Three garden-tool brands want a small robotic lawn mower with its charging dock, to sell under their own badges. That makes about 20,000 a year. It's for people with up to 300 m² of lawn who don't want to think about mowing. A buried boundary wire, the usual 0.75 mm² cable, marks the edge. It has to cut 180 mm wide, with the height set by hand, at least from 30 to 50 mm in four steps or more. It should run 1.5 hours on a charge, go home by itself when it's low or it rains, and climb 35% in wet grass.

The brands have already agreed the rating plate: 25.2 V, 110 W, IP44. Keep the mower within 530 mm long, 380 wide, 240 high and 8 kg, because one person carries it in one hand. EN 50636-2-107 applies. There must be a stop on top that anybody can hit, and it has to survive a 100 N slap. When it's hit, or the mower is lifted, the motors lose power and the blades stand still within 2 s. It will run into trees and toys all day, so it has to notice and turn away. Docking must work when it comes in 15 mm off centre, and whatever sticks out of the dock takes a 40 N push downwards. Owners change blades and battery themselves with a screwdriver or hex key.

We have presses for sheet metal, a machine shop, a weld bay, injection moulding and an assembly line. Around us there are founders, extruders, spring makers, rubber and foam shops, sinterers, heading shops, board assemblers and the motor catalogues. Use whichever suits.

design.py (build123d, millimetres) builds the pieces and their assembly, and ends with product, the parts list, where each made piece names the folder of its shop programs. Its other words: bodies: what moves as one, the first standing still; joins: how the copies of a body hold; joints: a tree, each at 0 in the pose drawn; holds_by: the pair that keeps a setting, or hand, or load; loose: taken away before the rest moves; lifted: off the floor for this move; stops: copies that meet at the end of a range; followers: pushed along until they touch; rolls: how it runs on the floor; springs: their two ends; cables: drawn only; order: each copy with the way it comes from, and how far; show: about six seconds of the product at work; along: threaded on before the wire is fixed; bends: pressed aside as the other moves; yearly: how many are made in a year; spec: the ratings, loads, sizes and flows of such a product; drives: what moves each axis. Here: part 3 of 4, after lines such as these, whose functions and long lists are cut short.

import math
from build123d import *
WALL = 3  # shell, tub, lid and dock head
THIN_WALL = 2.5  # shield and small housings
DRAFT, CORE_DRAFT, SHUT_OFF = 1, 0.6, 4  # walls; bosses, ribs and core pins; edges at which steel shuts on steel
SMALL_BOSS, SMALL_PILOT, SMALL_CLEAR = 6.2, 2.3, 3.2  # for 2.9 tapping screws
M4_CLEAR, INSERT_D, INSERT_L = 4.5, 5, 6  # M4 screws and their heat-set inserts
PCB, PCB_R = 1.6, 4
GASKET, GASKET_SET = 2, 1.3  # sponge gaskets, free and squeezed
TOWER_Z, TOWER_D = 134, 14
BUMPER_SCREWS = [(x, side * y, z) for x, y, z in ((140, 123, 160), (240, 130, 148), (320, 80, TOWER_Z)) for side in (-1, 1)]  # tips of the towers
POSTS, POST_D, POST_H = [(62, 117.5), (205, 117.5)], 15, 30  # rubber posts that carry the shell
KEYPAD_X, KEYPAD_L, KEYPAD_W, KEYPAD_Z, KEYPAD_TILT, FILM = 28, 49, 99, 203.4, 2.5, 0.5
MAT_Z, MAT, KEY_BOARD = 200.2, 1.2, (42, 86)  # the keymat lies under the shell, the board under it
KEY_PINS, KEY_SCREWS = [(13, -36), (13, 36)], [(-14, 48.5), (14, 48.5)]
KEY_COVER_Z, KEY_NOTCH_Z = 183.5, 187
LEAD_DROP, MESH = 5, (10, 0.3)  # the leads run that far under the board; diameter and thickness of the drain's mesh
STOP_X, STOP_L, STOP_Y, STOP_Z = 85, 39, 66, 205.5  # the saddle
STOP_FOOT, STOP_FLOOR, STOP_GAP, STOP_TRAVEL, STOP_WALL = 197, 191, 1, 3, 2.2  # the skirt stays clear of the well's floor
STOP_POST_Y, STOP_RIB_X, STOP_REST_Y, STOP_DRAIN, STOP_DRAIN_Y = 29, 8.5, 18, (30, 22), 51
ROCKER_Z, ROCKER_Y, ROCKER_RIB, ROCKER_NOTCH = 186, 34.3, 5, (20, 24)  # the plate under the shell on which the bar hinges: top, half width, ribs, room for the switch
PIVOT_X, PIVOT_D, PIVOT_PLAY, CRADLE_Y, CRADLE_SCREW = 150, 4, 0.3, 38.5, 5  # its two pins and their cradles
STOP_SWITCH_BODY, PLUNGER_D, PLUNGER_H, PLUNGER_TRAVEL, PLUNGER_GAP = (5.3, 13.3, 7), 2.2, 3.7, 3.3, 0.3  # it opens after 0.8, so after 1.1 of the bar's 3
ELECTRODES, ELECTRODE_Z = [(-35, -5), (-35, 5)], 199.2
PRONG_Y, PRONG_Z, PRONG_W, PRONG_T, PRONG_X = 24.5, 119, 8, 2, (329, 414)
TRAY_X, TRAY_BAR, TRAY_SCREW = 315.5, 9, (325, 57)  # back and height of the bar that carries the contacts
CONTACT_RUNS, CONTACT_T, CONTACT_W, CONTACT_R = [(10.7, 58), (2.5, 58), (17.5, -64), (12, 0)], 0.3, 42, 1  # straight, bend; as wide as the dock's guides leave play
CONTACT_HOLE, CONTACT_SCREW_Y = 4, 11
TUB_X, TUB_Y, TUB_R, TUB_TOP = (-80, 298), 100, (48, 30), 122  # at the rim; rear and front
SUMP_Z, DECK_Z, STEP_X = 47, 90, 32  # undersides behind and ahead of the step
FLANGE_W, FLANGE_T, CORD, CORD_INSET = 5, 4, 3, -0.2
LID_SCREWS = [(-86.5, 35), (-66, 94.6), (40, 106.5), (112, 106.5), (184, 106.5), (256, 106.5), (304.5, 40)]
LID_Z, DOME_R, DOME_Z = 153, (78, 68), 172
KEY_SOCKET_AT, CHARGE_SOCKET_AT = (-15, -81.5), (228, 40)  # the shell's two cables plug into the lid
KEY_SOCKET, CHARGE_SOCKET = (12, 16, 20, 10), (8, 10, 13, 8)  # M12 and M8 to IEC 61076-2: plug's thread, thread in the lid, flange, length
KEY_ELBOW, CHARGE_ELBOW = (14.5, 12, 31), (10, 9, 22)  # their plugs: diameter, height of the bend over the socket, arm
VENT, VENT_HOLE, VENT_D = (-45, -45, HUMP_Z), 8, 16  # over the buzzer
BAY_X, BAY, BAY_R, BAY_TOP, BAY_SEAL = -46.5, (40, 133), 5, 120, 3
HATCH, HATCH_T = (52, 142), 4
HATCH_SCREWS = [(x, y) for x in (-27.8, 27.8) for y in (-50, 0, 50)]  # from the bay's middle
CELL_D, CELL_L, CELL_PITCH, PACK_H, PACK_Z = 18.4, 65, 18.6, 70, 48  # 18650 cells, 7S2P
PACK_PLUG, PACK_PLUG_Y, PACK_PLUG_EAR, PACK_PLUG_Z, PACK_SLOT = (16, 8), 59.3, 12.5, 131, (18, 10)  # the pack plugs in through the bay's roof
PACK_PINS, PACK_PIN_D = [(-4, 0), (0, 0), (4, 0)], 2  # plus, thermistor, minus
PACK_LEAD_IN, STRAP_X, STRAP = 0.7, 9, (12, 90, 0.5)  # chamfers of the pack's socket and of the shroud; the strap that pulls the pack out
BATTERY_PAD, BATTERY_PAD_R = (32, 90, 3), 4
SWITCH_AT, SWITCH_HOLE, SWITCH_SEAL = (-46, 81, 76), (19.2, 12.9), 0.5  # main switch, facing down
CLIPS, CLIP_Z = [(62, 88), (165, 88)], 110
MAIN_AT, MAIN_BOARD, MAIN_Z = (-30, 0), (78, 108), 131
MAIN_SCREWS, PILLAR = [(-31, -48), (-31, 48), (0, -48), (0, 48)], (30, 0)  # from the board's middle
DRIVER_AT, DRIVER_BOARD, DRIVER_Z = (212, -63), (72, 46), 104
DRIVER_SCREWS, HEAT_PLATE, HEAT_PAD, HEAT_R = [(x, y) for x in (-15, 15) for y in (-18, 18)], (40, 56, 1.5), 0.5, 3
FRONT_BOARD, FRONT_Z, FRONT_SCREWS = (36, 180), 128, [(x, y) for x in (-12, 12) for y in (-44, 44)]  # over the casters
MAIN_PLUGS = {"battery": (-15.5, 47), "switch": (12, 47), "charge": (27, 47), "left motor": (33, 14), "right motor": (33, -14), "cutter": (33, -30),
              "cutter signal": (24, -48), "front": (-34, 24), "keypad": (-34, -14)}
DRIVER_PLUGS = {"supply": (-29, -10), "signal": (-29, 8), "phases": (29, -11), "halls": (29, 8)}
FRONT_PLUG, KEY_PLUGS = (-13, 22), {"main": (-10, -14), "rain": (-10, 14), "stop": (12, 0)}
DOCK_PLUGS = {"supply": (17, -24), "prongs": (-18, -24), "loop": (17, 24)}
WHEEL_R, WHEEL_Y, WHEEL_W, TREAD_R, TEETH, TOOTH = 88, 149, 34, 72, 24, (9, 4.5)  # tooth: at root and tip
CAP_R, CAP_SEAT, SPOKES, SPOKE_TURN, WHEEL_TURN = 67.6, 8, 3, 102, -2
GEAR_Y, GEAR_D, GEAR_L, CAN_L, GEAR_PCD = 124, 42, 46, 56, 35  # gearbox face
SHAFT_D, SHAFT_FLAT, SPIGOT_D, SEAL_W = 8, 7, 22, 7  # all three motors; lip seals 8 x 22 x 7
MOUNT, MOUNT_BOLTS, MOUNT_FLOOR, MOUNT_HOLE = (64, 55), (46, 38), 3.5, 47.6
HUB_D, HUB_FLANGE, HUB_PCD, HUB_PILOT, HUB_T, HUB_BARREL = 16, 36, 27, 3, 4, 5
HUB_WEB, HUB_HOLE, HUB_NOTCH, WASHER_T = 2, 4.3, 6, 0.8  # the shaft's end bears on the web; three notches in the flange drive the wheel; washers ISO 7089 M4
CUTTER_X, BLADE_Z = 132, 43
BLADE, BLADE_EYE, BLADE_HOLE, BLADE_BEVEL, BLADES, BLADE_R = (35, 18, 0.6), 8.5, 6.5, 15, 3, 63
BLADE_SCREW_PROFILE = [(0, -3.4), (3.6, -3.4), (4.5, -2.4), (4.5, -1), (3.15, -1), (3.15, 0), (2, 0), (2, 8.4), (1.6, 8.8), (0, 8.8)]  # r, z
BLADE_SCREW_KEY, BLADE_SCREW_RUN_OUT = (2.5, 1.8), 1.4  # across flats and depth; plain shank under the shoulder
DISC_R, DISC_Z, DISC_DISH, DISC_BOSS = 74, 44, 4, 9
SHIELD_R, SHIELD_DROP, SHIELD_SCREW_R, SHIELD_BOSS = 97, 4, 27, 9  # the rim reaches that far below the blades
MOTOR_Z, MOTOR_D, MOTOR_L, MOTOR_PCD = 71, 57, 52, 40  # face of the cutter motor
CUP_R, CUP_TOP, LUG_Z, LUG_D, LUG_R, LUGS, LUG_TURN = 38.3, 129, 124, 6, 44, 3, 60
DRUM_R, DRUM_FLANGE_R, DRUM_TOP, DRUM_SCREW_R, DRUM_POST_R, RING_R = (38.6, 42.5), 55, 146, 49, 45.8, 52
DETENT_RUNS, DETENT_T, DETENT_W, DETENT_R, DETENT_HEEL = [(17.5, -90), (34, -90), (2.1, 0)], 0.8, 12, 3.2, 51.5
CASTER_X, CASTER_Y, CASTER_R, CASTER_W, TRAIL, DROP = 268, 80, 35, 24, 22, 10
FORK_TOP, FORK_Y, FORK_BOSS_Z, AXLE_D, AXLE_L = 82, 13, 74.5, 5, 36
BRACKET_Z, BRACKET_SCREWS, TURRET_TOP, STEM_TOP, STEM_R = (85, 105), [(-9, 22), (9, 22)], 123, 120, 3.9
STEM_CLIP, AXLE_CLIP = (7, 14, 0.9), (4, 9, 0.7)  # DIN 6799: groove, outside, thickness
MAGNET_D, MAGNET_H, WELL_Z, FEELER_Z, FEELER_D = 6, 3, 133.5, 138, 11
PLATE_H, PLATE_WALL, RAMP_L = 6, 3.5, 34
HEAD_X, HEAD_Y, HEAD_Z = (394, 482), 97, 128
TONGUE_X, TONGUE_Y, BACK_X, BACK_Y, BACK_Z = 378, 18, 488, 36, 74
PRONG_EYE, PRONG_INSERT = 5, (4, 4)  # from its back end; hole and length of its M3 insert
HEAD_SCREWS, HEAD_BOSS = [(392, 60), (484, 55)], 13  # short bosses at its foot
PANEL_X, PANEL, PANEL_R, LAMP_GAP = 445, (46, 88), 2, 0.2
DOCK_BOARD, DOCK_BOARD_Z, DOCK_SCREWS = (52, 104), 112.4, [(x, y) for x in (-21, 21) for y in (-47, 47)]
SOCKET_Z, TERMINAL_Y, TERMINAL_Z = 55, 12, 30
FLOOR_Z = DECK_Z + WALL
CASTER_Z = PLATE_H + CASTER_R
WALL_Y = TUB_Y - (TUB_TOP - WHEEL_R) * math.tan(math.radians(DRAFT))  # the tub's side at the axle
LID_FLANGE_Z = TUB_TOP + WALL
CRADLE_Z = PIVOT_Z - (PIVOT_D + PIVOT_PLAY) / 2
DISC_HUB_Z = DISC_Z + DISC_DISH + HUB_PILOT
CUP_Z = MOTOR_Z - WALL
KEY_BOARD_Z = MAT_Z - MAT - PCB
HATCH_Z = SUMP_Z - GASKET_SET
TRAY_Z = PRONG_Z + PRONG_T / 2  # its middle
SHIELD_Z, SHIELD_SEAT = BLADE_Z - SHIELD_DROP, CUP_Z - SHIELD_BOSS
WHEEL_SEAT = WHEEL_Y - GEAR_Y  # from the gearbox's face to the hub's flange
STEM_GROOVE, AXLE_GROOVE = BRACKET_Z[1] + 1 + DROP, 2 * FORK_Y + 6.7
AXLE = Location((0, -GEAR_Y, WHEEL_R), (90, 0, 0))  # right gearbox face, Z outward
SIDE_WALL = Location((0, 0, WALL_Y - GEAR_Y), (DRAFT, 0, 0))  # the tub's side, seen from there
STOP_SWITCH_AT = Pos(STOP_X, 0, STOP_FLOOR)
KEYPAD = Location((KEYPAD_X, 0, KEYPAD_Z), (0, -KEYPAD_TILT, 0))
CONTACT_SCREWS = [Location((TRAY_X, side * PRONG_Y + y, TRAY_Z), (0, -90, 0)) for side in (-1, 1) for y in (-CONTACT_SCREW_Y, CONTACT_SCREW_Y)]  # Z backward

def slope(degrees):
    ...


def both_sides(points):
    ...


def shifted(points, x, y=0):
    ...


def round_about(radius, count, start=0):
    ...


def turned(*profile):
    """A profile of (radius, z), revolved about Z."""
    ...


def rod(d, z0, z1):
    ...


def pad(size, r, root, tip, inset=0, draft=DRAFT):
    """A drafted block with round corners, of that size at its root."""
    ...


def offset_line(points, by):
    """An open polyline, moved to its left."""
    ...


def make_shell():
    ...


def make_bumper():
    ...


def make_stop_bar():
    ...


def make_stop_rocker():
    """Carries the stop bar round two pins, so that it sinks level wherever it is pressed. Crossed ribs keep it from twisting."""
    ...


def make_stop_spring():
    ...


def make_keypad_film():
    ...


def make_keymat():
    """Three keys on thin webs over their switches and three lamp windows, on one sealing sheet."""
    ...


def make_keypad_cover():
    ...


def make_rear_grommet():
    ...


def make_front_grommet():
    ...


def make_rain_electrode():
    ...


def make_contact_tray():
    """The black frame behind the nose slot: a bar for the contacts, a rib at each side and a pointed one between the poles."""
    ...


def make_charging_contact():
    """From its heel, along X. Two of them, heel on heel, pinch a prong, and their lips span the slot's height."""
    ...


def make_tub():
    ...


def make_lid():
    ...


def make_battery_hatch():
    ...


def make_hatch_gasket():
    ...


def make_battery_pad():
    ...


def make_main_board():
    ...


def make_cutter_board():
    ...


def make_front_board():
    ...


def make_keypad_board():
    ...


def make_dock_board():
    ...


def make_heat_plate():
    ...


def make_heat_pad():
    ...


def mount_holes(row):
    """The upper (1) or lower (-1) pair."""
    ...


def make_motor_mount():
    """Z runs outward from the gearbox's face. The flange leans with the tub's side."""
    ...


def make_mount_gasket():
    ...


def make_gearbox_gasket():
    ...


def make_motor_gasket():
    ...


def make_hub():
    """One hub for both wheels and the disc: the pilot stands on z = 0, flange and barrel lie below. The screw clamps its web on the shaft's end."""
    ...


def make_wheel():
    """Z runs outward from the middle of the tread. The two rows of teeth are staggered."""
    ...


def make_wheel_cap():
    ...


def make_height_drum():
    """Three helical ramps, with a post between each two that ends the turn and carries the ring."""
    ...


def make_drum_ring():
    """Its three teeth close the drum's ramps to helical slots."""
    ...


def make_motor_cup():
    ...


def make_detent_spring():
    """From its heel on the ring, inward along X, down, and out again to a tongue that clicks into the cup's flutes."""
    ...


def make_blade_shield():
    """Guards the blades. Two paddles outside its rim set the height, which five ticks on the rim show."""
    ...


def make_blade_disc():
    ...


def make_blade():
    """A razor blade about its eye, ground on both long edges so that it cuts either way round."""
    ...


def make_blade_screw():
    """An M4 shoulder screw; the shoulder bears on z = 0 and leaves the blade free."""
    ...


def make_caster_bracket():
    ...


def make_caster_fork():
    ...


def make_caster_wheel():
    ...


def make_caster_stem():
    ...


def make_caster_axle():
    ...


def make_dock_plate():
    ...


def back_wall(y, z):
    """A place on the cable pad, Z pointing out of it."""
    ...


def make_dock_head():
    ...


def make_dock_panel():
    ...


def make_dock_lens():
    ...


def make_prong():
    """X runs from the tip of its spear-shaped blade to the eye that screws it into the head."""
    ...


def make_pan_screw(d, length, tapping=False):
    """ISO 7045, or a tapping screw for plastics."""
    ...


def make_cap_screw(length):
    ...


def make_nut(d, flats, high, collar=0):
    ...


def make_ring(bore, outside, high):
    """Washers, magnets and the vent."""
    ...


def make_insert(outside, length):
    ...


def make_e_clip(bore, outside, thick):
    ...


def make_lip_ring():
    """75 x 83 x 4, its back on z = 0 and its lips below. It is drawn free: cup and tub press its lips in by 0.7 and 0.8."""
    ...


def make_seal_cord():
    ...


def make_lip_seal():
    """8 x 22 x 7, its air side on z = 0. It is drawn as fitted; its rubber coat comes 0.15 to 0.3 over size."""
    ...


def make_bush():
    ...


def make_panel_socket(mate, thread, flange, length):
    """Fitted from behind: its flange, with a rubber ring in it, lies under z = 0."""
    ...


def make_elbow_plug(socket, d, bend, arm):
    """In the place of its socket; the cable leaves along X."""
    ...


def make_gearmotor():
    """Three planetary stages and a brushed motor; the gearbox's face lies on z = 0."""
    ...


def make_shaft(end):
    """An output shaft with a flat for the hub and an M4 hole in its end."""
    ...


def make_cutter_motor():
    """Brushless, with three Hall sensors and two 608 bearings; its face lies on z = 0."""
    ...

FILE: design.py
def make_battery():
    """Fourteen upright cells in shrink sleeve, their protection board and socket on top."""
    with BuildPart() as pack:
        with BuildSketch():
            with GridLocations(CELL_PITCH, CELL_PITCH, 2, 7):
                Circle(CELL_D / 2 + 0.05)
            Rectangle(CELL_PITCH + 12, 6 * CELL_PITCH + 12)
        extrude(amount=CELL_L + 1)
        with BuildSketch(Plane.XY.offset(CELL_L + 1)):
            RectangleRounded(CELL_PITCH + 14, 6 * CELL_PITCH + 14, 6)
        extrude(amount=PACK_H - CELL_L - 1)
        with Locations((0, PACK_PLUG_Y)):
            add(pad(PACK_PLUG, 1, CELL_L + 1, PACK_PLUG_Z - PACK_Z - 5.3, draft=0))
            nose = PACK_PLUG_Z - PACK_Z + 1.7 - PACK_LEAD_IN
            add([pad(PACK_PLUG, 2, PACK_H, nose, 1.2, 0), pad(PACK_PLUG, 2, nose, nose + PACK_LEAD_IN, 1.2, 45)])
        with Locations(*shifted(PACK_PINS, 0, PACK_PLUG_Y)):
            add(rod(PACK_PIN_D, PACK_PLUG_Z - PACK_Z - 5, PACK_PLUG_Z - PACK_Z + 2), mode=Mode.SUBTRACT)
    return pack.part


def make_pack_strap():
    """Fast under the pack at one end; the rest lies flat on the hatch, and hangs out when that is off."""
    wide, length, thick = STRAP
    path = [(-length / 2, 0), (15 - length / 2, 0), (20 - length / 2, -1.5), (length / 2, -1.5)]
    with BuildPart() as strap:
        with BuildSketch(Plane.YZ):
            Polygon(*offset_line(path, -thick), *path[::-1], align=None)
        extrude(amount=wide / 2, both=True)
    return strap.part


def make_pack_plug():
    """The shroud of two power poles and one for the thermistor; its ears lie on z = 0."""
    with BuildPart() as plug:
        with BuildSketch():
            SlotOverall(2 * PACK_PLUG_EAR + PACK_PLUG[1], PACK_PLUG[1])
            with Locations((-PACK_PLUG_EAR, 0), (PACK_PLUG_EAR, 0)):
                Circle(SMALL_CLEAR / 2, mode=Mode.SUBTRACT)
        extrude(amount=2)
        add(pad(PACK_PLUG, 1, -5, 9, draft=0))
        add([pad(PACK_PLUG, 2, -5, 2, 1.1, 0), pad(PACK_PLUG, 2, -5, PACK_LEAD_IN - 5, 1.1 - PACK_LEAD_IN, 45)], mode=Mode.SUBTRACT)
        with Locations(*PACK_PINS):
            Hole(PACK_PIN_D / 2)
    return plug.part


def make_pack_pin():
    with BuildPart() as pin:
        add(turned((0, -4.5), (PACK_PIN_D / 2 - 0.5, -4.5), (PACK_PIN_D / 2, -4), (PACK_PIN_D / 2, 11), (0, 11)))
    return pin.part


def make_main_switch():
    """A snap-in rocker; the back of its bezel lies on z = 0."""
    with BuildPart() as switch:
        with Locations((0, 0, 1)):
            Box(21, 15, 2)
        with Locations((0, 0, -5.5)):
            Box(19, 12.7, 11)
        with BuildSketch(Plane.XZ):
            Polygon((-8.3, 2), (8.3, 2), (8.3, 5.1), (0, 3.1), (-8.3, 3.1), align=None)
        extrude(amount=5, both=True)
        with BuildSketch(Plane.XZ):  # the two snap legs
            for side in (-1, 1):
                Polygon(*[(side * x, z) for x, z in ((9, -WALL - SWITCH_SEAL), (10.2, -WALL - SWITCH_SEAL), (9, -9))][::side], align=None)
        extrude(amount=2, both=True)
        with Locations((-3.5, 0, -14), (3.5, 0, -14)):
            Box(0.8, 4.8, 6.2)
    return switch.part


def make_switch_seal():
    with BuildPart() as seal:
        with BuildSketch():
            Rectangle(23, 17)
            Rectangle(19, 12.7, mode=Mode.SUBTRACT)
        extrude(amount=1.2 * SWITCH_SEAL)
    return seal.part


def make_stop_switch():
    """A sealed switch with a long stroke; it lies along Y, its foot on z = 0."""
    high = STOP_SWITCH_BODY[2]
    with BuildPart() as case:
        Box(*STOP_SWITCH_BODY, align=(Align.CENTER, Align.CENTER, Align.MIN))
        add(rod(PLUNGER_D + 0.1, high - PLUNGER_TRAVEL - 2, high), mode=Mode.SUBTRACT)
        with Locations(*[(0, y, -2.5) for y in (-4, 4)]):
            Box(2, 0.5, 5)
    return case.part


def make_stop_plunger():
    high = STOP_SWITCH_BODY[2]
    with BuildPart() as plunger:
        add(turned((0, high - 2), (PLUNGER_D / 2, high - 2), (PLUNGER_D / 2, high + PLUNGER_H - 0.3), (PLUNGER_D / 2 - 0.3, high + PLUNGER_H), (0, high + PLUNGER_H)))
    return plunger.part


def make_post_foot():
    with BuildPart() as foot:
        add(turned((2, 0), (POST_D / 2, 0), (POST_D / 2, 1.5), (3.1, 1.5), (3.1, 6), (0, 6), (0, 5), (2, 5)))
    return foot.part


def make_post_rubber():
    r = POST_D / 2
    with BuildPart() as rubber:
        add(turned((3.1, 1.5), (r, 1.5), (r - 1.5, POST_H / 3), (r - 1.5, 2 * POST_H / 3), (r, POST_H - 1.5), (0, POST_H - 1.5), (0, 6), (3.1, 6)))
    return rubber.part


def make_post_stud():
    with BuildPart() as stud:
        add(turned((0, POST_H - 1.5), (POST_D / 2, POST_H - 1.5), (POST_D / 2, POST_H), (2, POST_H), (2, POST_H + 5.5), (1.6, POST_H + 6), (0, POST_H + 6)))
    return stud.part


def make_cable_clip():
    """Screwed down at the origin; the flat cable lies in its loop toward -Y."""
    with BuildPart() as clip:
        with BuildSketch(Plane.YZ):
            with Locations((-10.5, 2.6)):
                RectangleRounded(13, 5.2, 2)
                RectangleRounded(11, 3.2, 1, mode=Mode.SUBTRACT)
            with Locations((-1, 0.75)):
                Rectangle(10, 1.5)
        extrude(amount=4, both=True)
        add(rod(SMALL_CLEAR, 0, 1.5), mode=Mode.SUBTRACT)
    return clip.part


def make_supply_socket():
    """M12 x 1, two poles; Z points out of the wall."""
    with BuildPart() as socket:
        add(turned((0, -11), (5.5, -11), (6, -10.5), (6, 0), (8.5, 0), (8.5, 2), (6, 2), (6, 9), (4.6, 9), (4.6, 2), (0, 2)))
        with Locations((0, -2, -13), (0, 2, -13)):
            Cylinder(0.8, 5)
    return socket.part


def make_supply_plug():
    with BuildPart() as plug:
        add(turned((0, 2.1), (4.5, 2.1), (4.5, 9.1), (6, 9.1), (6, 3), (8, 3), (8, 13), (6.8, 14), (6.5, 31), (5, 33), (5, 36), (4.3, 36), (4.3, 39), (3.6, 39), (3.4, 46), (0, 46)))
    return plug.part


def make_binding_post():
    with BuildPart() as post:
        add(turned((0, -12), (2, -12), (2, 0), (5.5, 0), (5.5, 4), (2.5, 4), (2.5, 5.5), (5.5, 5.5), (4.8, 15), (2, 15), (2, 8), (0, 8)))
    return post.part


# ------------------------------------------------------------------ assembly

def up(spots, z):
    """Places at that height, Z pointing up."""
    return [Pos(x, y, z) for x, y in spots]


def down(spots, z):
    """Places at that height, Z pointing down."""
    return [Location((x, y, z), (180, 0, 0)) for x, y in spots]


DRIVES = [AXLE, Rot(0, 0, 180) * AXLE]  # right, left
SHAFTS = [drive * Rot(0, 0, WHEEL_TURN) for drive in DRIVES]
CUTTER = Pos(CUTTER_X, 0)
SPINDLE = Location((CUTTER_X, 0, MOTOR_Z), (180, 0, 0))
HUBS = [*(shaft * Pos(0, 0, WHEEL_SEAT) for shaft in SHAFTS), Location((CUTTER_X, 0, DISC_HUB_Z), (180, 0, 0))]
BLADE_EYES = shifted(round_about(BLADE_R, BLADES), CUTTER_X)
CASTERS = both_sides([(CASTER_X, CASTER_Y)])
BRACKETS = [Location((x, y, 0), (0, 0, 180 * (y > 0))) for x, y in CASTERS]
CASTER_AXLES = [Location((x - TRAIL, y - FORK_Y - 3.25, CASTER_Z), (-90, 0, 0)) for x, y in CASTERS]
STOP_POSTS = both_sides([(STOP_X, STOP_POST_Y)])
CRADLE_SCREWS = both_sides([(PIVOT_X + CRADLE_SCREW, CRADLE_Y)])
CONTACTS = [Plane((TRAY_X - layer * CONTACT_T, side * PRONG_Y, TRAY_Z - way * CONTACT_HOLE), x_dir=(0, 0, way), z_dir=(1, 0, 0)).location
            for layer, way in ((1, -1), (2, 1)) for side in (-1, 1)]  # the lower two, the upper two
KEY_PORT, CHARGE_PORT = Pos(*KEY_SOCKET_AT, LID_Z - WALL), Location((*CHARGE_SOCKET_AT, LID_Z - WALL), (0, 0, -90))
PRONG_EYES = both_sides([(PRONG_X[1] - PRONG_EYE, PRONG_Y)])
DRIVER = shifted(DRIVER_SCREWS, *DRIVER_AT)
TERMINALS = [back_wall(y, TERMINAL_Z) for y in (-TERMINAL_Y, TERMINAL_Y)]
SOCKET = back_wall(0, SOCKET_Z)
INSIDE = Location((0, 0, -WALL), (180, 0, 0))  # the far face of a wall

if __name__ == "__main__":
    screw, small_screw, long_screw = make_pan_screw(3.5, 13, True), make_pan_screw(2.9, 9.5, True), make_pan_screw(2.9, 13, True)
    m3x6, m4x8, m4x10, m4x16, cap_screw = make_pan_screw(3, 6), make_pan_screw(4, 8), make_pan_screw(4, 10), make_pan_screw(4, 16), make_cap_screw(10)
    lock_nut, nut, socket_nut = make_nut(4, 7, 2.9, 2.1), make_nut(4, 7, 3.2), make_nut(12, 18, 6)
    large_washer, magnet = make_ring(4.3, 12, 1), make_ring(0, MAGNET_D, MAGNET_H)
    washer, bolt_seal = make_ring(4.3, 9, WASHER_T), make_ring(4.5, 7, 1)
    insert, prong_insert, lip_seal, bush, cable_clip = make_insert(INSERT_D, INSERT_L), make_insert(*PRONG_INSERT), make_lip_seal(), make_bush(), make_cable_clip()
    stem_clip, axle_clip, binding_post = make_e_clip(*STEM_CLIP), make_e_clip(*AXLE_CLIP), make_binding_post()
    gearbox_gasket, pack_pin = make_gearbox_gasket(), make_pack_pin()
    gearmotor, gear_shaft, cutter_shaft = make_gearmotor(), make_shaft(WHEEL_SEAT + HUB_PILOT), make_shaft(MOTOR_Z - DISC_HUB_Z + HUB_PILOT)
    motor_mount, mount_gasket, hub, wheel, wheel_cap = make_motor_mount(), make_mount_gasket(), make_hub(), make_wheel(), make_wheel_cap()
    blade, blade_screw, prong, contact, electrode = make_blade(), make_blade_screw(), make_prong(), make_charging_contact(), make_rain_electrode()
    bracket, fork, stem, caster_wheel, caster_axle = make_caster_bracket(), make_caster_fork(), make_caster_stem(), make_caster_wheel(), make_caster_axle()
    post_foot, post_rubber, post_stud, stop_spring = make_post_foot(), make_post_rubber(), make_post_stud(), make_stop_spring()

    assembly = Compound(children=[
        Pos() * make_tub(),  # Tub-1
        Pos(0, 0, TUB_TOP - 0.385 * CORD) * make_seal_cord(),  # Lid seal-1
        Pos() * make_lid(),  # Lid-1
        *[place * screw for place in up(both_sides(LID_SCREWS), LID_FLANGE_Z)],  # Lid screw
        KEY_PORT * make_panel_socket(*KEY_SOCKET),  # Keypad socket-1
        KEY_PORT * Pos(0, 0, WALL) * make_nut(KEY_SOCKET[1], 19, 3),  # Keypad socket nut-1
        KEY_PORT * make_elbow_plug(KEY_SOCKET, *KEY_ELBOW),  # Keypad plug-1
        CHARGE_PORT * make_panel_socket(*CHARGE_SOCKET),  # Charge socket-1
        CHARGE_PORT * Pos(0, 0, WALL) * make_nut(CHARGE_SOCKET[1], 12, 2.5),  # Charge socket nut-1
        CHARGE_PORT * make_elbow_plug(CHARGE_SOCKET, *CHARGE_ELBOW),  # Charge plug-1
        Pos(VENT) * INSIDE * make_ring(0, VENT_D, 0.3),  # Vent-1
        Location(SWITCH_AT, (180, 0, 0)) * make_switch_seal(),  # Switch seal-1
        Location(SWITCH_AT, (180, 0, 0)) * Pos(0, 0, SWITCH_SEAL) * make_main_switch(),  # Main switch-1
        Pos(BAY_X, 0, BAY_TOP - BATTERY_PAD[2]) * make_battery_pad(),  # Battery pad-1
        Pos(BAY_X, 0, PACK_Z) * make_battery(),  # Battery-1
        Pos(BAY_X + STRAP_X, 0, PACK_Z) * make_pack_strap(),  # Battery strap-1
        Pos(BAY_X, PACK_PLUG_Y, PACK_PLUG_Z) * make_pack_plug(),  # Battery plug-1
        *[place * pack_pin for place in up(shifted(PACK_PINS, BAY_X, PACK_PLUG_Y), PACK_PLUG_Z)],  # Plug pin
        *[Pos(BAY_X + x, PACK_PLUG_Y, PACK_PLUG_Z + 2) * small_screw for x in (-PACK_PLUG_EAR, PACK_PLUG_EAR)],  # Plug screw
        Pos(BAY_X, 0, HATCH_Z - (GASKET - GASKET_SET) / 2) * make_hatch_gasket(),  # Hatch gasket-1
        Pos(BAY_X, 0, HATCH_Z) * make_battery_hatch(),  # Battery hatch-1
        *[place * screw for place in down(shifted(HATCH_SCREWS, BAY_X), HATCH_Z - HATCH_T)],  # Hatch screw
        Pos(*MAIN_AT, MAIN_Z) * make_main_board(),  # Main board-1
        *[place * small_screw for place in up(shifted([*MAIN_SCREWS, PILLAR], *MAIN_AT), MAIN_Z + PCB)],  # Main board screw
        Pos(*DRIVER_AT, DRIVER_Z - HEAT_PAD - HEAT_PLATE[2]) * make_heat_plate(),  # Heat plate-1
        Pos(*DRIVER_AT, DRIVER_Z - HEAT_PAD) * make_heat_pad(),  # Heat pad-1
        Pos(*DRIVER_AT, DRIVER_Z) * make_cutter_board(),  # Cutter board-1
        *[place * long_screw for place in up(DRIVER, DRIVER_Z + PCB)],  # Cutter board screw
        Pos(CASTER_X, 0, FRONT_Z) * make_front_board(),  # Front board-1
        *[place * small_screw for place in up(shifted(FRONT_SCREWS, CASTER_X), FRONT_Z + PCB)],  # Front board screw
        *[place * cable_clip for place in up(CLIPS, CLIP_Z)],  # Cable clip
        *[place * small_screw for place in up(CLIPS, CLIP_Z + 1.5)],  # Clip screw

        *[drive * motor_mount for drive in DRIVES],  # Motor mount
        *[drive * SIDE_WALL * mount_gasket for drive in DRIVES],  # Mount gasket
        *[drive * SIDE_WALL * place * bolt_seal for drive in DRIVES for place in up(mount_holes(1), GASKET_SET + WALL)],  # Bolt seal
        *[drive * SIDE_WALL * place * m4x16 for drive in DRIVES for place in up(mount_holes(1), GASKET_SET + WALL + 1)],  # Mount bolt
        *[drive * place * screw for drive in DRIVES for place in up(mount_holes(-1), WALL_Y - GEAR_Y + GASKET_SET + WALL - 0.3)],  # Mount screw
        *[drive * SIDE_WALL * place * lock_nut for drive in DRIVES for place in down(mount_holes(1), -WALL)],  # Mount nut
        *[drive * gearbox_gasket for drive in DRIVES],  # Gearbox gasket
        *[drive * gearmotor for drive in DRIVES],  # Gearmotor
        *[shaft * gear_shaft for shaft in SHAFTS],  # Gearmotor shaft
        *[drive * place * cap_screw for drive in DRIVES for place in up(round_about(GEAR_PCD / 2, 4), MOUNT_FLOOR)],  # Gearbox screw
        *[drive * Location((0, 0, MOUNT_FLOOR + SEAL_W), (180, 0, 0)) * lip_seal for drive in DRIVES],  # Wheel seal
        *[place * hub for place in HUBS],  # Hub
        *[seat * place * washer for seat in HUBS for place in up(round_about(HUB_PCD / 2, 3, 60), HUB_PILOT)],  # Hub washer
        *[seat * place * m4x8 for seat in HUBS for place in up(round_about(HUB_PCD / 2, 3, 60), HUB_PILOT + WASHER_T)],  # Hub screw
        *[seat * Pos(0, 0, HUB_PILOT + HUB_WEB) * m4x8 for seat in HUBS],  # Shaft screw
        *[seat * wheel for seat in HUBS[:2]],  # Wheel
        *[seat * Rot(0, 0, SPOKE_TURN) * wheel_cap for seat in HUBS[:2]],  # Wheel cap

        Pos(CUTTER_X, 0, FLOOR_Z) * make_lip_ring(),  # Cup seal-1
        CUTTER * make_height_drum(),  # Height drum-1
        *[CUTTER * place * screw for place in up(round_about(DRUM_SCREW_R, LUGS, LUG_TURN), FLOOR_Z + WALL)],  # Drum screw
        CUTTER * make_drum_ring(),  # Drum ring-1
        Location((CUTTER_X + DETENT_HEEL, 0, DRUM_TOP + WALL), (0, 0, 180)) * make_detent_spring(),  # Detent spring-1
        *[CUTTER * Pos(x, y, DRUM_TOP + WALL + (k == 0) * DETENT_T) * screw for k, (x, y) in enumerate(round_about(DRUM_POST_R, LUGS))],  # Ring screw
        CUTTER * make_motor_cup(),  # Motor cup-1
        Pos(CUTTER_X, 0, CUP_Z - SEAL_W) * lip_seal,  # Cutter seal-1
        SPINDLE * Rot(0, 0, 45) * make_motor_gasket(),  # Motor gasket-1
        SPINDLE * make_cutter_motor(),  # Cutter motor-1
        SPINDLE * cutter_shaft,  # Cutter shaft-1
        *[CUTTER * place * washer for place in down(round_about(MOTOR_PCD / 2, 4, 45), CUP_Z)],  # Motor washer
        *[CUTTER * place * m4x10 for place in down(round_about(MOTOR_PCD / 2, 4, 45), CUP_Z - WASHER_T)],  # Motor screw
        CUTTER * make_blade_shield(),  # Blade shield-1
        *[CUTTER * place * small_screw for place in down(round_about(SHIELD_SCREW_R, 4), SHIELD_SEAT - THIN_WALL)],  # Shield screw
        CUTTER * make_blade_disc(),  # Blade disc-1
        *[place * insert for place in up(BLADE_EYES, DISC_Z + DISC_BOSS)],  # Disc insert
        *[Location((x, y, BLADE_Z), (0, 0, k * 360 / BLADES)) * blade for k, (x, y) in enumerate(BLADE_EYES)],  # Blade
        *[place * blade_screw for place in up(BLADE_EYES, DISC_Z)],  # Blade screw

        *[place * bracket for place in BRACKETS],  # Caster bracket
        *[caster * place * screw for caster in BRACKETS for place in down(BRACKET_SCREWS, DECK_Z - WALL)],  # Bracket screw
        *[place * bush for place in down(CASTERS, BRACKET_Z[0])],  # Lower bush
        *[place * bush for place in up(CASTERS, BRACKET_Z[1])],  # Upper bush
        *[place * fork for place in up(CASTERS, 0)],  # Caster fork
        *[place * stem for place in up(CASTERS, 0)],  # Caster stem
        *[place * stem_clip for place in up(CASTERS, STEM_GROOVE)],  # Stem clip
        *[place * magnet for place in up(CASTERS, STEM_TOP - 1)],  # Lift magnet
        *[place * caster_axle for place in CASTER_AXLES],  # Caster axle
        *[place * Pos(0, 0, AXLE_GROOVE) * axle_clip for place in CASTER_AXLES],  # Axle clip
        *[Location((x - TRAIL, y, CASTER_Z), (-90, 0, 0)) * caster_wheel for x, y in CASTERS],  # Caster wheel

        *[place * post_foot for place in up(both_sides(POSTS), TUB_TOP)],  # Post foot
        *[place * post_rubber for place in up(both_sides(POSTS), TUB_TOP)],  # Post rubber
        *[place * post_stud for place in up(both_sides(POSTS), TUB_TOP)],  # Post stud
        *[place * m4x8 for place in down(both_sides(POSTS), TUB_TOP - FLANGE_T)],  # Post screw
        *[place * insert for place in down(both_sides(POSTS), TUB_TOP + POST_H)],  # Post insert
        Pos() * make_shell(),  # Shell-1

        Pos(CASTER_X, 0, FEELER_Z) * magnet,  # Bump magnet-1
        Pos() * make_bumper(),  # Bumper-1
        *[Location((x, y, z - WALL), (180, 0, 0)) * screw for x, y, z in BUMPER_SCREWS],  # Bumper screw
        Pos() * make_contact_tray(),  # Contact tray-1
        *[place * screw for place in down(both_sides([TRAY_SCREW]), TOWER_Z - WALL)],  # Tray screw
        *[place * contact for place in CONTACTS],  # Charging contact
        *[place * Pos(0, 0, 2 * CONTACT_T) * small_screw for place in CONTACT_SCREWS],  # Contact screw
        *[place * electrode for place in up(ELECTRODES, ELECTRODE_Z)],  # Rain electrode
        KEYPAD * make_keypad_film(),  # Keypad film-1
        Pos(KEYPAD_X, 0, MAT_Z) * make_keymat(),  # Keymat-1
        Pos(KEYPAD_X, 0, KEY_BOARD_Z) * make_keypad_board(),  # Keypad board-1
        Pos(KEYPAD_X, 0) * make_keypad_cover(),  # Keypad cover-1
        Pos(KEYPAD_X, 0) * make_rear_grommet(),  # Rear grommet-1
        Pos(KEYPAD_X, 0) * make_front_grommet(),  # Front grommet-1
        Pos(KEYPAD_X, 0, KEY_COVER_Z - THIN_WALL - MESH[1]) * make_ring(0, *MESH),  # Drain mesh-1
        *[place * small_screw for place in down(shifted(both_sides(KEY_SCREWS), KEYPAD_X), KEY_COVER_Z - THIN_WALL)],  # Keypad screw
        STOP_SWITCH_AT * make_stop_switch(),  # Stop switch-1
        STOP_SWITCH_AT * make_stop_plunger(),  # Stop plunger-1
        *[place * stop_spring for place in up(STOP_POSTS, STOP_FLOOR)],  # Stop spring
        Pos(STOP_X, 0) * make_stop_bar(),  # Stop bar-1
        Pos() * make_stop_rocker(),  # Stop rocker-1
        *[place * small_screw for place in down(STOP_POSTS, ROCKER_Z - THIN_WALL)],  # Stop screw
        *[place * large_washer for place in down(CRADLE_SCREWS, CRADLE_Z)],  # Stop washer
        *[place * screw for place in down(CRADLE_SCREWS, CRADLE_Z - 1)],  # Cradle screw

        Pos() * make_dock_plate(),  # Dock plate-1
        Pos() * make_dock_head(),  # Dock head-1
        *[place * screw for place in down(both_sides(HEAD_SCREWS), PLATE_H - THIN_WALL)],  # Head screw
        Pos(PANEL_X, 0, HEAD_Z - FILM) * make_dock_panel(),  # Dock panel-1
        Pos(PANEL_X, 0, HEAD_Z - WALL) * make_dock_lens(),  # Dock lens-1
        Pos(PANEL_X, 0, DOCK_BOARD_Z) * make_dock_board(),  # Dock board-1
        *[place * small_screw for place in down(shifted(DOCK_SCREWS, PANEL_X), DOCK_BOARD_Z)],  # Dock board screw
        *[place * prong for place in up(both_sides([(PRONG_X[0], PRONG_Y)]), PRONG_Z)],  # Prong
        *[place * prong_insert for place in down(PRONG_EYES, PRONG_Z + PRONG_T)],  # Prong insert
        *[place * m3x6 for place in down(PRONG_EYES, PRONG_Z)],  # Prong screw
        SOCKET * make_supply_socket(),  # Supply socket-1
        SOCKET * INSIDE * socket_nut,  # Socket nut-1
        SOCKET * make_supply_plug(),  # Supply plug-1
        *[place * binding_post for place in TERMINALS],  # Loop terminal
        *[place * INSIDE * nut for place in TERMINALS],  # Terminal nut
    ])


# ------------------------------------------------------------------ product

X, Y, Z, BACK, RIGHT, BELOW = [1, 0, 0], [0, 1, 0], [0, 0, 1], [-1, 0, 0], [0, -1, 0], [0, 0, -1]
SIDES = [(1, "right", -1), (2, "left", 1)]
OLIVE, BLACK, GREY = "#85866c plastic", "#1b1c1e plastic", "#3c3f42 plastic"
GEARMOTOR = "planetary gear motor 42 mm, 24 V 30 W, 130:1, 46 rpm, 3 N m"  # both kinds of motor are ordered with a long shaft, tapped M4
CUTTER_MOTOR = "brushless motor 57 mm, 24 V 50 W, 2800 rpm, 0.15 N m, with Hall sensors and thermistor"
BUFFER = "rubber buffer 15 x 30, M4 stud and M4 socket"
PACK_CONNECTOR = "panel plug for a battery pack, 3 poles, 15 A"
PACK = "lithium-ion battery pack 7S2P 18650, 25.2 V 4.4 Ah, with protection board, thermistor and pull strap"
STOP_SWITCH = "sealed long-stroke microswitch with pin plunger, 13 x 5, 30 V 0.1 A, IP67"
KEY_CONNECTOR = "sealed panel socket M12, 12 poles, rear mount, with nut and leads, 30 V 1.5 A, IP67"
CHARGE_CONNECTOR = "sealed panel socket M8, 3 poles, rear mount, with nut and leads, 60 V 3 A, IP67"


def copies(name, count, first=1):
    return [f"{name}-{k}" for k in range(first, first + count)]


def made(folder, material, finish, **more):
    return {"folder": folder, "material": material, "finish": finish, **more}


def bought(name, material, finish, grams, **more):
    return {"bought": name, "material": material, "finish": finish, "grams": grams, **more}


def stainless(name):
    return {"bought": name, "material": "stainless steel", "finish": "stainless steel"}


def m4(spots, z0, z1, male=False):
    return [{"male": male, "d": 4, "pitch": 0.7, "from": [x, y, z0], "to": [x, y, z1]} for x, y in spots]


def metric(d, pitch, z0, z1, male):
    return {"male": male, "d": d, "pitch": pitch, "from": [0, 0, z0], "to": [0, 0, z1]}


def port(name, connector, plug_name, socket, pitch, grams):
    """A socket in the lid, its nut and its plug."""
    mate, thread, _, length = socket
    return {f"{name} socket": bought(connector, "brass", "nickel", grams[0], threads=[metric(thread, pitch, 0, length, True), metric(mate, 1, 1, length, False)]),
            f"{name} socket nut": bought(connector, "brass", "nickel", grams[1], threads=[metric(thread, pitch, 0, WALL, False)]),
            f"{name} plug": bought(plug_name, "TPU", BLACK, grams[2], threads=[metric(mate, 1, 1.5, length, True)])}


def shaft_thread(end):
    return m4([(0, 0)], end, end - 9)


def put(what, way=None, travel=20):
    what = [what] if isinstance(what, str) else what
    return {"put": what, "from": way, "travel": travel} if way else {"put": what}


def group(name, steps, way, travel):
    return [{"group": name, "steps": steps}, put("@" + name, way, travel)]


def on_hub(k):
    return [f"Hub-{k}", *copies("Hub washer", 3, 3 * k - 2), *copies("Hub screw", 3, 3 * k - 2), f"Shaft screw-{k}"]


def drive_steps(k, name, side):
    out, back, normal = [0, side, 0], [0, -side, 0], [0, side, -slope(DRAFT)]
    unit = [put(f"Motor mount-{k}"), put(f"Gearbox gasket-{k}", back, 40), put([f"Gearmotor-{k}", f"Gearmotor shaft-{k}"], back, 70),
            put(copies("Gearbox screw", 4, 4 * k - 3), out), put(f"Wheel seal-{k}", out, 40), put(f"Mount gasket-{k}", back, 110)]
    return [*group(name + " drive", unit, out, 115), put(copies("Mount screw", 2, 2 * k - 1), out),
            put(copies("Bolt seal", 2, 2 * k - 1), normal), put(copies("Mount bolt", 2, 2 * k - 1), normal),
            {"put": copies("Mount nut", 2, 2 * k - 1), "path": [[-10 * v for v in normal], [0, 0, 30]]}]


def wheel_steps(k, name, side):
    out = [0, side, 0]
    wheel = [put(f"Wheel-{k}"), put(f"Hub-{k}", [0, -side, 0]), put(copies("Hub washer", 3, 3 * k - 2), out), put(copies("Hub screw", 3, 3 * k - 2), out)]
    return [*group(name + " wheel", wheel, out, 50), put(f"Shaft screw-{k}", out), put(f"Wheel cap-{k}", out, 30)]


def caster_steps(k, name, side):
    bearing = [put(f"Caster bracket-{k}"), put(f"Lower bush-{k}", BELOW), put(f"Upper bush-{k}", Z)]
    caster = [put(f"Caster fork-{k}"), put(f"Caster stem-{k}", Z), put(f"Caster wheel-{k}", BELOW, 50), put(f"Caster axle-{k}", RIGHT, 45), put(f"Axle clip-{k}", BACK, 10),
              *group(name + " bracket", bearing, Z, 45), put(f"Stem clip-{k}", BACK, 12), put(f"Lift magnet-{k}", Z)]
    return [*group(name + " caster", caster, BELOW, 45), put(copies("Bracket screw", 2, 2 * k - 1), BELOW, 12)]


CONTACT_STEPS = [put("Contact tray-1"), {"put": copies("Charging contact", 2), "path": [[-1, 0, 0], [0, 0, -30]]},
                 {"put": copies("Charging contact", 2, 3), "path": [[-1, 0, 0], [0, 0, 30]]}, put(copies("Contact screw", 4), BACK)]
CUP_STEPS = [put("Motor cup-1"), put("Cutter seal-1", BELOW), put("Motor gasket-1", Z, 70), put(["Cutter motor-1", "Cutter shaft-1"], Z, 90),
             put(copies("Motor washer", 4), BELOW), put(copies("Motor screw", 4), BELOW)]
LID_STEPS = [put("Lid-1"), put("Vent-1", BELOW), put(["Keypad socket-1", "Charge socket-1"], BELOW, 45), put(["Keypad socket nut-1", "Charge socket nut-1"], Z)]
COVER_STEPS = [put("Keypad cover-1"), put("Rear grommet-1", Z), put("Front grommet-1", Z), put("Drain mesh-1", BELOW)]
SHELL_STEPS = [
    put("Shell-1"), put(copies("Post insert", 4), BELOW), put("Bump magnet-1", BELOW), put(copies("Rain electrode", 2), Z), put("Keypad film-1", Z),
    put("Keymat-1", BELOW, 30), put("Keypad board-1", BELOW, 30), *group("keypad cover", COVER_STEPS, BELOW, 30), put(copies("Keypad screw", 4), BELOW),
    put(["Stop switch-1", "Stop plunger-1"], Z, 25), put(copies("Stop spring", 2), Z), put("Stop bar-1", Z, 30),
    put("Stop rocker-1", BELOW), put(copies("Stop screw", 2), BELOW), put(copies("Stop washer", 2), BELOW), put(copies("Cradle screw", 2), BELOW),
    *group("contacts", CONTACT_STEPS, BELOW, 45), put(copies("Tray screw", 2), BELOW, 40),
    put("Bumper-1", BELOW, 70), put(copies("Bumper screw", 6), BELOW, 80),
    *[put([f"Post foot-{k}", f"Post rubber-{k}", f"Post stud-{k}"], BELOW) for k in range(1, 5)]]
HEAD_STEPS = [
    put("Dock head-1"), put("Dock lens-1", BELOW, 125), put("Dock panel-1", Z), put(copies("Prong insert", 2), BELOW),
    put(copies("Prong", 2), BACK, 30), put(copies("Prong screw", 2), BELOW),
    put("Dock board-1", BELOW, 115), put(copies("Dock board screw", 4), BELOW), put("Supply socket-1", [1, 0, slope(DRAFT)]), put("Socket nut-1", [-1, 0, -slope(DRAFT)], 15),
    put(copies("Loop terminal", 2), [1, 0, slope(DRAFT)]), put(copies("Terminal nut", 2), [-1, 0, -slope(DRAFT)], 12)]
DOCK_STEPS = [put("Dock plate-1"), *group("dock head", HEAD_STEPS, Z, 110), put(copies("Head screw", 4), BELOW), put("Supply plug-1", [1, 0, slope(DRAFT)])]


def plug(board, z, at, pin=(0, 0), rise=8):
    """Where a lead leaves its plug; pin shifts it along the row."""
    return board[0] + at[0] + pin[0], board[1] + at[1] + pin[1], z + rise


def lead(d, finish, *stretches):
    """A cable through the points of each (body, points)."""
    spots = [(body, Vector(point)) for body, points in stretches for point in points]
    ways = [(b - a).normalized() for (_, a), (_, b) in zip(spots, spots[1:])]
    tangents = [(a + b).normalized() for a, b in zip([ways[0], *ways], [*ways, ways[-1]])]
    return {"d": d, "finish": finish, "through": [[body, [round(v, 1) for v in at], [round(v, 2) for v in way]] for (body, at), way in zip(spots, tangents)]}


def rising(end, by=6):
    return [end, (end[0], end[1], end[2] + by)]


def in_port(place, spots, dy=0):
    """Points (x, z) in the plane of a plug's arm, that far beside it."""
    return [tuple((place * Pos(x, dy, z)).position) for x, z in spots]


def from_elbow(place, socket, elbow, dy):
    """From the socket's contacts, up through the moulded plug and out of its arm."""
    _, bend, arm = elbow
    level, sweep = socket[3] + bend, 0.8 * bend
    return in_port(place, [(0, 1), (0, level - sweep - 3), (0, level - sweep), (0.3 * sweep, level - 0.3 * sweep), (sweep, level), (arm - 1, level), (arm + 6, level)], dy)


def from_tail(place, socket, dy):
    return in_port(place, [(0, more - 0.9 * socket[3]) for more in (1, -4)], dy)


def on_main(name, pin=(0, 0), by=6):
    return rising(plug(MAIN_AT, MAIN_Z + PCB, MAIN_PLUGS[name], pin), by)


def to_driver(name, pin=(0, 0)):
    return rising(plug(DRIVER_AT, DRIVER_Z + PCB, DRIVER_PLUGS[name], pin), 9)[::-1]


def to_keypad(name, pin, side):
    x, y, z = plug((KEYPAD_X, 0), KEY_BOARD_Z, KEY_PLUGS[name], pin, -LEAD_DROP)
    edge = KEYPAD_X + side * KEY_BOARD[0] / 2
    return [(edge + side * 6, y, z), (edge, y, z), (x + side * 2, y, z)]  # straight through the grommet


def to_dock(name, pin):
    return rising(plug((PANEL_X, 0), DOCK_BOARD_Z, DOCK_PLUGS[name], pin, -8), -10)[::-1]


def driven(by, swivel, drop):
    """The mower that far from its place in the dock."""
    casters = {f"{name} caster{joint}": value for _, name, _ in SIDES for joint, value in ((".turn", swivel), (".slide", drop), (" wheel", round(math.degrees(-by / CASTER_R))))}
    return {"roll": by, "dock": -by, **casters}


RED, WHITE = "red plastic", "white plastic"
PAIR = [(-1, RED), (1, BLACK)]
MOTOR_END = GEAR_Y - GEAR_L - CAN_L - 5
KEY_LEADS = [(-1.4, 3), (1.4, 2)]  # ten cores, and the stop loop's two: place in the plug and diameter
KEY_LOOP = [(44, -70, 173, -1, 0), (38, -44, 173, -0.5, -1), (4, -42, 173, 0, -1), (-26, -36, 177, 1, -0.5), (-24, -16, 186, 0.7, 0.7)]  # x, y, z, and how the two leads lie side by side
CLIP_Y = CLIPS[0][1] - 10.5
RIBBON = [(-54, 27, 157), (-30, 36, 159.5), (-4, 55, 159), (12, 64, 151), (32, CLIP_Y - 4, 132), *[(x + dx, CLIP_Y, CLIP_Z + 2.6) for x, _ in CLIPS for dx in (-12, 12)], (215, 64, 122), (242, 25, 145)]

# Rails
#   Pack, 25.2 V (29.4 V full), 10 A fuse, main switch: feeds the motor rail, the 5 V converter and the stop loop.
#   Motor rail, behind a soft-start transistor and the relay: two H-bridges, limited to 2.1 A each, and the cutter board, limited to 3.6 A.
#     The dropped relay lays it across a 3.3 ohm resistor, which brakes the wheels and stops the disc in 1.5 s.
#   5 V, 3 A converter: buzzer and the 3.3 V regulator.  3.3 V, 0.2 A: processor, gyro and tilt sensor, front board, keypad.
#   Dock, 29.4 V, 2 A from its sealed charger: prongs, loop driver and 5 V.
# Loads and inputs
#   Wheel motors: H-bridges U4 (right) and U5 (left) of the main board, a red and a black lead of 0.75 mm2 each; the gyro holds the heading.
#   Cutter motor: three-phase bridge of the cutter board, one sleeved lead for the phases and one for its Hall sensors and thermistor.
#   Lift Hall switches, linear bump sensor, boundary coils: front board, flat 7-core cable along the left wall.
#   Keys, lamps, rain electrodes: keypad board, 10-core cable to the lid's M12 socket.
#   Stop switch: opens the relay's coil circuit through a twin lead beside it, so all three motors lose power without the processor,
#     which reads the same lead, shuts the transistor too, looks for a welded contact and waits for a key.
#   Charging contacts: two leads to the lid's M8 socket. The main board switches and measures the charge, by the pack's volts and its thermistor
#     (third pole of its plug), and feeds it in on the pack's side of the main switch.
#   The main board's two-pole plugs are keyed by series: JST NV for the main switch, XA for the charge, VH for the wheel motors, Micro-Fit for the cutter.
#   The shell's leads lie in loops, so that it can be held over the lid while they are plugged.
#   The boards' plugs, ring lugs, sleeves and the electrodes' push-on sockets are left out
CABLES = [
    *[lead(2, finish, ("chassis", [*rising((BAY_X + 4 * k, PACK_PLUG_Y, PACK_PLUG_Z + 10), 5), (BAY_X + 4 * k, 53.5, 154), *on_main("battery", (4 * k, 0))[::-1]])) for k, finish in ((-1, RED), (0, "yellow plastic"), (1, BLACK))],
    *[lead(2, RED, ("chassis", [*on_main("switch", (2 * k, 0)), (-19 + 2 * k, 56, 152), (-24 + 2.5 * k, 70, 143), (-38 + 3 * k, 79, 121),
                                *rising((SWITCH_AT[0] + 3.5 * k, SWITCH_AT[1], SWITCH_AT[2] + 16), 7)[::-1]])) for k in (-1, 1)],
    *[lead(1.8, finish, ("chassis", [*on_main(f"{name} motor", (0, 2 * k)), (12, side * 14 + 2 * k, 155), (19 + k, side * 12, 143), (17 + k, side * 12, 122),
                                     *([(6, side * 12, 109), (-10, side * 14, 102)] if k > 0 else [(15, side * 14, 102)]), (-14 * k, side * MOTOR_END, WHEEL_R + 1)]))
      for _, name, side in SIDES for k, finish in PAIR],
    *[lead(2, finish, ("chassis", [*on_main("cutter", (0, 2 * k)), (14, -38 + 2 * k, 154), (36, -58 + k, 136), (70, -74 + k, 112), (135, -76 + k, 112), (170, -74 + 2 * k, 127),
                                   *to_driver("supply", (0, 2 * k))])) for k, finish in PAIR],
    lead(3, WHITE, ("chassis", [*on_main("cutter signal"), (8, -54, 156), (40, -60, 140), (80, -66, 120), (135, -67, 120), (168, -60, 132), *to_driver("signal")])),
    *[lead(3.2, BLACK, ("cup", [(CUTTER_X, 1.7 * k, MOTOR_Z + MOTOR_L + 5), (CUTTER_X, 1.7 * k, 135)]),
           ("chassis", [(CUTTER_X - 8, 4 + 2 * k, 151), (CUTTER_X + 2 * k, -12, 163), (CUTTER_X + 30, -33 + 2 * k, 161), (CUTTER_X + 54, -42 + 2 * k, 143), (CUTTER_X + 92, -56 + 7 * k, 136),
                        *to_driver(name)])) for k, name in ((-1, "phases"), (1, "halls"))],
    *[lead(1, WHITE, ("chassis", [*on_main("front", (0, 1.1 * k)), *[(x, y + 1.1 * k, z) for x, y, z in RIBBON], *rising(plug((CASTER_X, 0), FRONT_Z + PCB, FRONT_PLUG, (0, 1.1 * k), 6), 5)[::-1]]))
      for k in range(-3, 4)],
    *[lead(d, finish, ("chassis", [*on_main("keypad", (0, 4 * dy), 4), (-60 + dy, -26, 155), (-56 + dy, -50, 150), (-44, -70 + dy, 134), (-26, -80 + dy, 128), *from_tail(KEY_PORT, KEY_SOCKET, dy)[::-1]]))
      for (dy, d), finish in zip(KEY_LEADS, (BLACK, RED))],
    *[lead(d, finish, ("chassis", [*from_elbow(KEY_PORT, KEY_SOCKET, KEY_ELBOW, dy), *[(x + a * dy, y + b * dy, z) for x, y, z, a, b in KEY_LOOP]]),
           ("shell", [(-9, KEY_PLUGS["main"][1] + dy, 190), *to_keypad("main", (0, 2 * dy), -1)])) for (dy, d), finish in zip(KEY_LEADS, (BLACK, RED))],
    *[lead(1.2, WHITE, ("shell", [(x, y, ELECTRODE_Z - 11), (x + 10, y + 4, 186), *to_keypad("rain", (0, y / 8), -1)])) for x, y in ELECTRODES],
    *[lead(1.2, RED, ("shell", [(STOP_X, 4 * k, STOP_FLOOR - 4.5), (STOP_X - 9, 4 * k, 185.5), (STOP_X - 24, k, 186), *to_keypad("stop", (0, 0.7 * k), 1)])) for k in (-1, 1)],
    *[lead(1.8, finish, ("shell", [(TRAY_X - 2, k * (PRONG_Y - CONTACT_SCREW_Y), TRAY_Z + 2), (TRAY_X - 4, k * (PRONG_Y - CONTACT_SCREW_Y), TRAY_Z + 12), (TRAY_X - 8, k * 12 - 4, 149)]),
           ("chassis", [(296, k * 8 - 16, 157), (286 + k, -42, 157), (266, -64 - k, 157), (242 - k, -50, 159), (230 - k, -16, 167), *from_elbow(CHARGE_PORT, CHARGE_SOCKET, CHARGE_ELBOW, -k)[::-1]])) for k, finish in PAIR],
    *[lead(1.8, finish, ("chassis", [*from_tail(CHARGE_PORT, CHARGE_SOCKET, k), (219, 48 + k, 132), (200, 58 + k, 134), (130, 64 + k, 136), (45, 46 + k, 146), (10, 45 + k, 156),
                                     *on_main("charge", (2 * k, 0))[::-1]])) for k, finish in PAIR],
    *[lead(1.6, finish, ("dock", [(BACK_X - 15, 2 * k, SOCKET_Z), (BACK_X - 24, 2 * k - 5, SOCKET_Z + 10), *to_dock("supply", (0, 2 * k))])) for k, finish in PAIR],
    *[lead(1.6, finish, ("dock", [(PRONG_X[1] - PRONG_EYE, k * PRONG_Y, PRONG_Z - 2), (PRONG_X[1] - PRONG_EYE, k * PRONG_Y, PRONG_Z - 16), (PRONG_X[1] + 3, k * 12 - 14, 88), *to_dock("prongs", (0, 2 * k))])) for k, finish in PAIR],
    *[lead(1.6, "green plastic", ("dock", [(BACK_X - 11, k * TERMINAL_Y, TERMINAL_Z), (BACK_X - 24, 14 + 8 * k, TERMINAL_Z + 14), *to_dock("loop", (0, 2 * k))])) for k in (-1, 1)],
    lead(5, "black rubber", ("dock", [(BACK_X + 44, 0, SOCKET_Z + 0.8), (BACK_X + 54, 0, SOCKET_Z), (BACK_X + 84, 0, 38), (BACK_X + 120, 0, 8), (BACK_X + 150, 0, 2.5)])),
]

product = {
    "name": "Robotic lawn mower with dock",
    "yearly": 20000,
    "pieces": {
        "Shell": made("shell", "ASA", OLIVE),
        "Bumper": made("bumper", "PC-ABS", "#3a3d38 plastic"),
        "Stop bar": made("stop_bar", "ASA", "#6f737a plastic"),
        "Stop rocker": made("stop_rocker", "PA6-GF30", BLACK),
        "Stop spring": made("stop_spring", "stainless spring steel 301", "stainless steel"),
        "Keypad film": made("keypad_film", "PET", "#24272b plastic"),
        "Keymat": made("keymat", "silicone", "#b9b4a4 rubber"),
        "Keypad board": made("keypad_board", "FR4", "green"),
        "Keypad cover": made("keypad_cover", "ABS", BLACK),
        "Rear grommet": made("rear_grommet", "rubber EPDM", "black rubber"),
        "Front grommet": made("front_grommet", "rubber EPDM", "black rubber"),
        "Rain electrode": made("rain_electrode", "stainless steel 304", "stainless steel"),
        "Contact tray": made("contact_tray", "ABS V0", BLACK),
        "Charging contact": made("charging_contact", "phosphor bronze", "nickel", flexible=True),
        "Tub": made("tub", "PC-ABS", BLACK),
        "Lid": made("lid", "PC-ABS", BLACK),
        "Battery hatch": made("battery_hatch", "PC-ABS", BLACK),
        "Hatch gasket": made("hatch_gasket", "foam", "black foam", flexible=True),  # closed-cell EPDM
        "Battery pad": made("battery_pad", "foam", "dark grey foam"),
        "Main board": made("main_board", "FR4", "green"),
        "Cutter board": made("cutter_board", "FR4", "green"),
        "Front board": made("front_board", "FR4", "green"),
        "Heat plate": made("heat_plate", "aluminium 5052-H32", "aluminium"),
        "Heat pad": made("heat_pad", "silicone", "grey rubber"),
        "Motor mount": made("motor_mount", "PA6-GF30", BLACK),
        "Mount gasket": made("mount_gasket", "foam", "black foam"),  # closed-cell EPDM
        "Gearbox gasket": made("gearbox_gasket", "rubber EPDM", "black rubber"),
        "Motor gasket": made("motor_gasket", "rubber EPDM", "black rubber"),
        "Hub": made("hub", "sintered stainless steel", "stainless steel", threads=m4(round_about(HUB_PCD / 2, 3, 60), 0, -HUB_T)),
        "Wheel": made("wheel", "PP", BLACK),
        "Wheel cap": made("wheel_cap", "PP", BLACK),
        "Height drum": made("height_drum", "PA6-GF30", GREY),
        "Drum ring": made("drum_ring", "PA6-GF30", GREY),
        "Detent spring": made("detent_spring", "stainless spring steel 301", "stainless steel", flexible=True),
        "Motor cup": made("motor_cup", "PA6-GF30", BLACK),
        "Blade shield": made("blade_shield", "PP", BLACK),
        "Blade disc": made("blade_disc", "PA6-GF30", GREY),
        "Blade": made("blade", "stainless steel 420", "stainless steel"),
        "Blade screw": made("blade_screw", "stainless steel 304", "stainless steel", threads=m4([(0, 0)], BLADE_SCREW_RUN_OUT, BLADE_SCREW_PROFILE[-1][1], True)),
        "Caster bracket": made("caster_bracket", "PA6-GF30", BLACK),
        "Caster fork": made("caster_fork", "PA6-GF30", BLACK),
        "Caster stem": made("caster_stem", "stainless steel 304", "stainless steel"),
        "Caster axle": made("caster_axle", "stainless steel 304", "stainless steel"),
        "Caster wheel": made("caster_wheel", "PP", BLACK),
        "Dock plate": made("dock_plate", "PP", BLACK),
        "Dock head": made("dock_head", "ASA", BLACK),
        "Dock panel": made("dock_panel", "PET", "#8d9094 plastic"),
        "Dock lens": made("dock_lens", "PC", "#e2603a plastic"),
        "Dock board": made("dock_board", "FR4", "green"),
        "Prong": made("prong", "stainless spring steel 301", "stainless steel"),

        "Gearmotor": bought(GEARMOTOR, "steel", "zinc steel", 620, threads=m4(round_about(GEAR_PCD / 2, 4), 0, -8)),
        "Gearmotor shaft": bought(GEARMOTOR, "steel", "steel", 16, threads=shaft_thread(WHEEL_SEAT + HUB_PILOT)),
        "Cutter motor": bought(CUTTER_MOTOR, "steel", "aluminium", 550, threads=m4(round_about(MOTOR_PCD / 2, 4, 45), 0, -8)),
        "Cutter shaft": bought(CUTTER_MOTOR, "steel", "steel", 12, threads=shaft_thread(MOTOR_Z - DISC_HUB_Z + HUB_PILOT)),
        "Battery": bought(PACK, "lithium-ion cells", "#2f62b5 plastic", 700),
        "Battery strap": bought(PACK, "fabric", "red fabric", 0.4),
        "Battery plug": bought(PACK_CONNECTOR, "PA6", "yellow plastic", 1.6),
        "Plug pin": bought(PACK_CONNECTOR, "brass", "brass", 0.4),
        "Main switch": {"bought": "SWITCH rocker"},  # the sealed kind, IP65, 10 A
        "Switch seal": bought("panel gasket for a rocker switch 21 x 15", "silicone", "black rubber", 0.1),
        "Stop switch": bought(STOP_SWITCH, "PBT", BLACK, 0.7),
        "Stop plunger": bought(STOP_SWITCH, "acetal (POM)", "white plastic", 0.03),
        "Post foot": bought(BUFFER, "steel", "zinc steel", 2.5, threads=m4([(0, 0)], 0, 5)),
        "Post rubber": bought(BUFFER, "rubber NR", "black rubber", 4),
        "Post stud": bought(BUFFER, "steel", "zinc steel", 2.5, threads=m4([(0, 0)], POST_H, POST_H + 6, True)),
        "Lid seal": bought("silicone seal cord 3 mm, 40 Shore A, endless", "silicone", "black rubber", 9),
        "Cup seal": bought("NBR lip ring 75 x 83 x 4, lips 74.6 and 84.6 when free, packed with silicone grease", "rubber NBR", "black rubber", 2),
        **{name: bought("NBR lip seal 8 x 22 x 7", "rubber NBR", "black rubber", 4) for name in ("Wheel seal", "Cutter seal")},
        **{name: bought("flanged polymer bush 8 x 10 x 7.5", "acetal (POM)", GREY, 0.4) for name in ("Lower bush", "Upper bush")},
        **port("Keypad", KEY_CONNECTOR, "sealed angled plug M12, 12 poles, moulded on its cable", KEY_SOCKET, 1.5, (20, 2.8, 14)),
        **port("Charge", CHARGE_CONNECTOR, "sealed angled plug M8, 3 poles, moulded on its cable", CHARGE_SOCKET, 0.75, (5.5, 1, 5)),
        "Vent": bought("self-adhesive acoustic vent 16 mm, IP67", "fabric", "white fabric", 0.03),  # an ePTFE membrane
        "Drain mesh": bought("self-adhesive stainless mesh disc 10 mm, 0.5 mm openings", "stainless steel", "stainless steel", 0.08),
        "Bolt seal": bought("bonded seal M4, 4.5 x 7 x 1, nitrile", "steel", "zinc steel", 0.15),  # steel ring and rubber lip as one
        "Cable clip": bought("flat cable clip 11 mm", "PA6", "white plastic", 0.5),
        "Supply socket": bought("sealed panel socket M12, 2 poles, 60 V 4 A", "brass", BLACK, 10, threads=[metric(12, 1, 0, -11, True), metric(12, 1, 2, 9, True)]),
        "Supply plug": bought("sealed plug M12, 2 poles, with the lead of the 29.4 V 2 A charger", "PVC", BLACK, 9, threads=[metric(12, 1, 3, 9, False)]),
        "Socket nut": {"bought": "ISO4035 M12x1"},
        "Loop terminal": bought("binding post M4, 60 V 6 A", "brass", BLACK, 5, threads=m4([(0, 0)], 0, -12, True)),
        "Terminal nut": stainless("ISO4032 M4"),
        "Mount nut": stainless("ISO10511 M4"),
        # The screws of shafts, hubs, motors, posts and blades carry a locking patch
        "Mount bolt": stainless("ISO7045 M4x16"),
        "Motor screw": stainless("ISO7045 M4x10"),
        "Gearbox screw": stainless("ISO4762 M4x10"),
        "Prong screw": stainless("ISO7045 M3x6"),
        "Prong insert": {"bought": "INSERT M3x4"},
        "Cutter board screw": stainless("TAPPING 2.9x13"),
        **{f"{name} washer": stainless("ISO7089 M4") for name in ("Hub", "Motor")},
        "Stop washer": bought("large washer ISO 7093 M4", "stainless steel", "stainless steel", 0.8),
        "Stem clip": stainless("DIN6799 7"),
        "Axle clip": stainless("DIN6799 4"),
        **{f"{name} screw": stainless("ISO7045 M4x8") for name in ("Hub", "Shaft", "Post")},
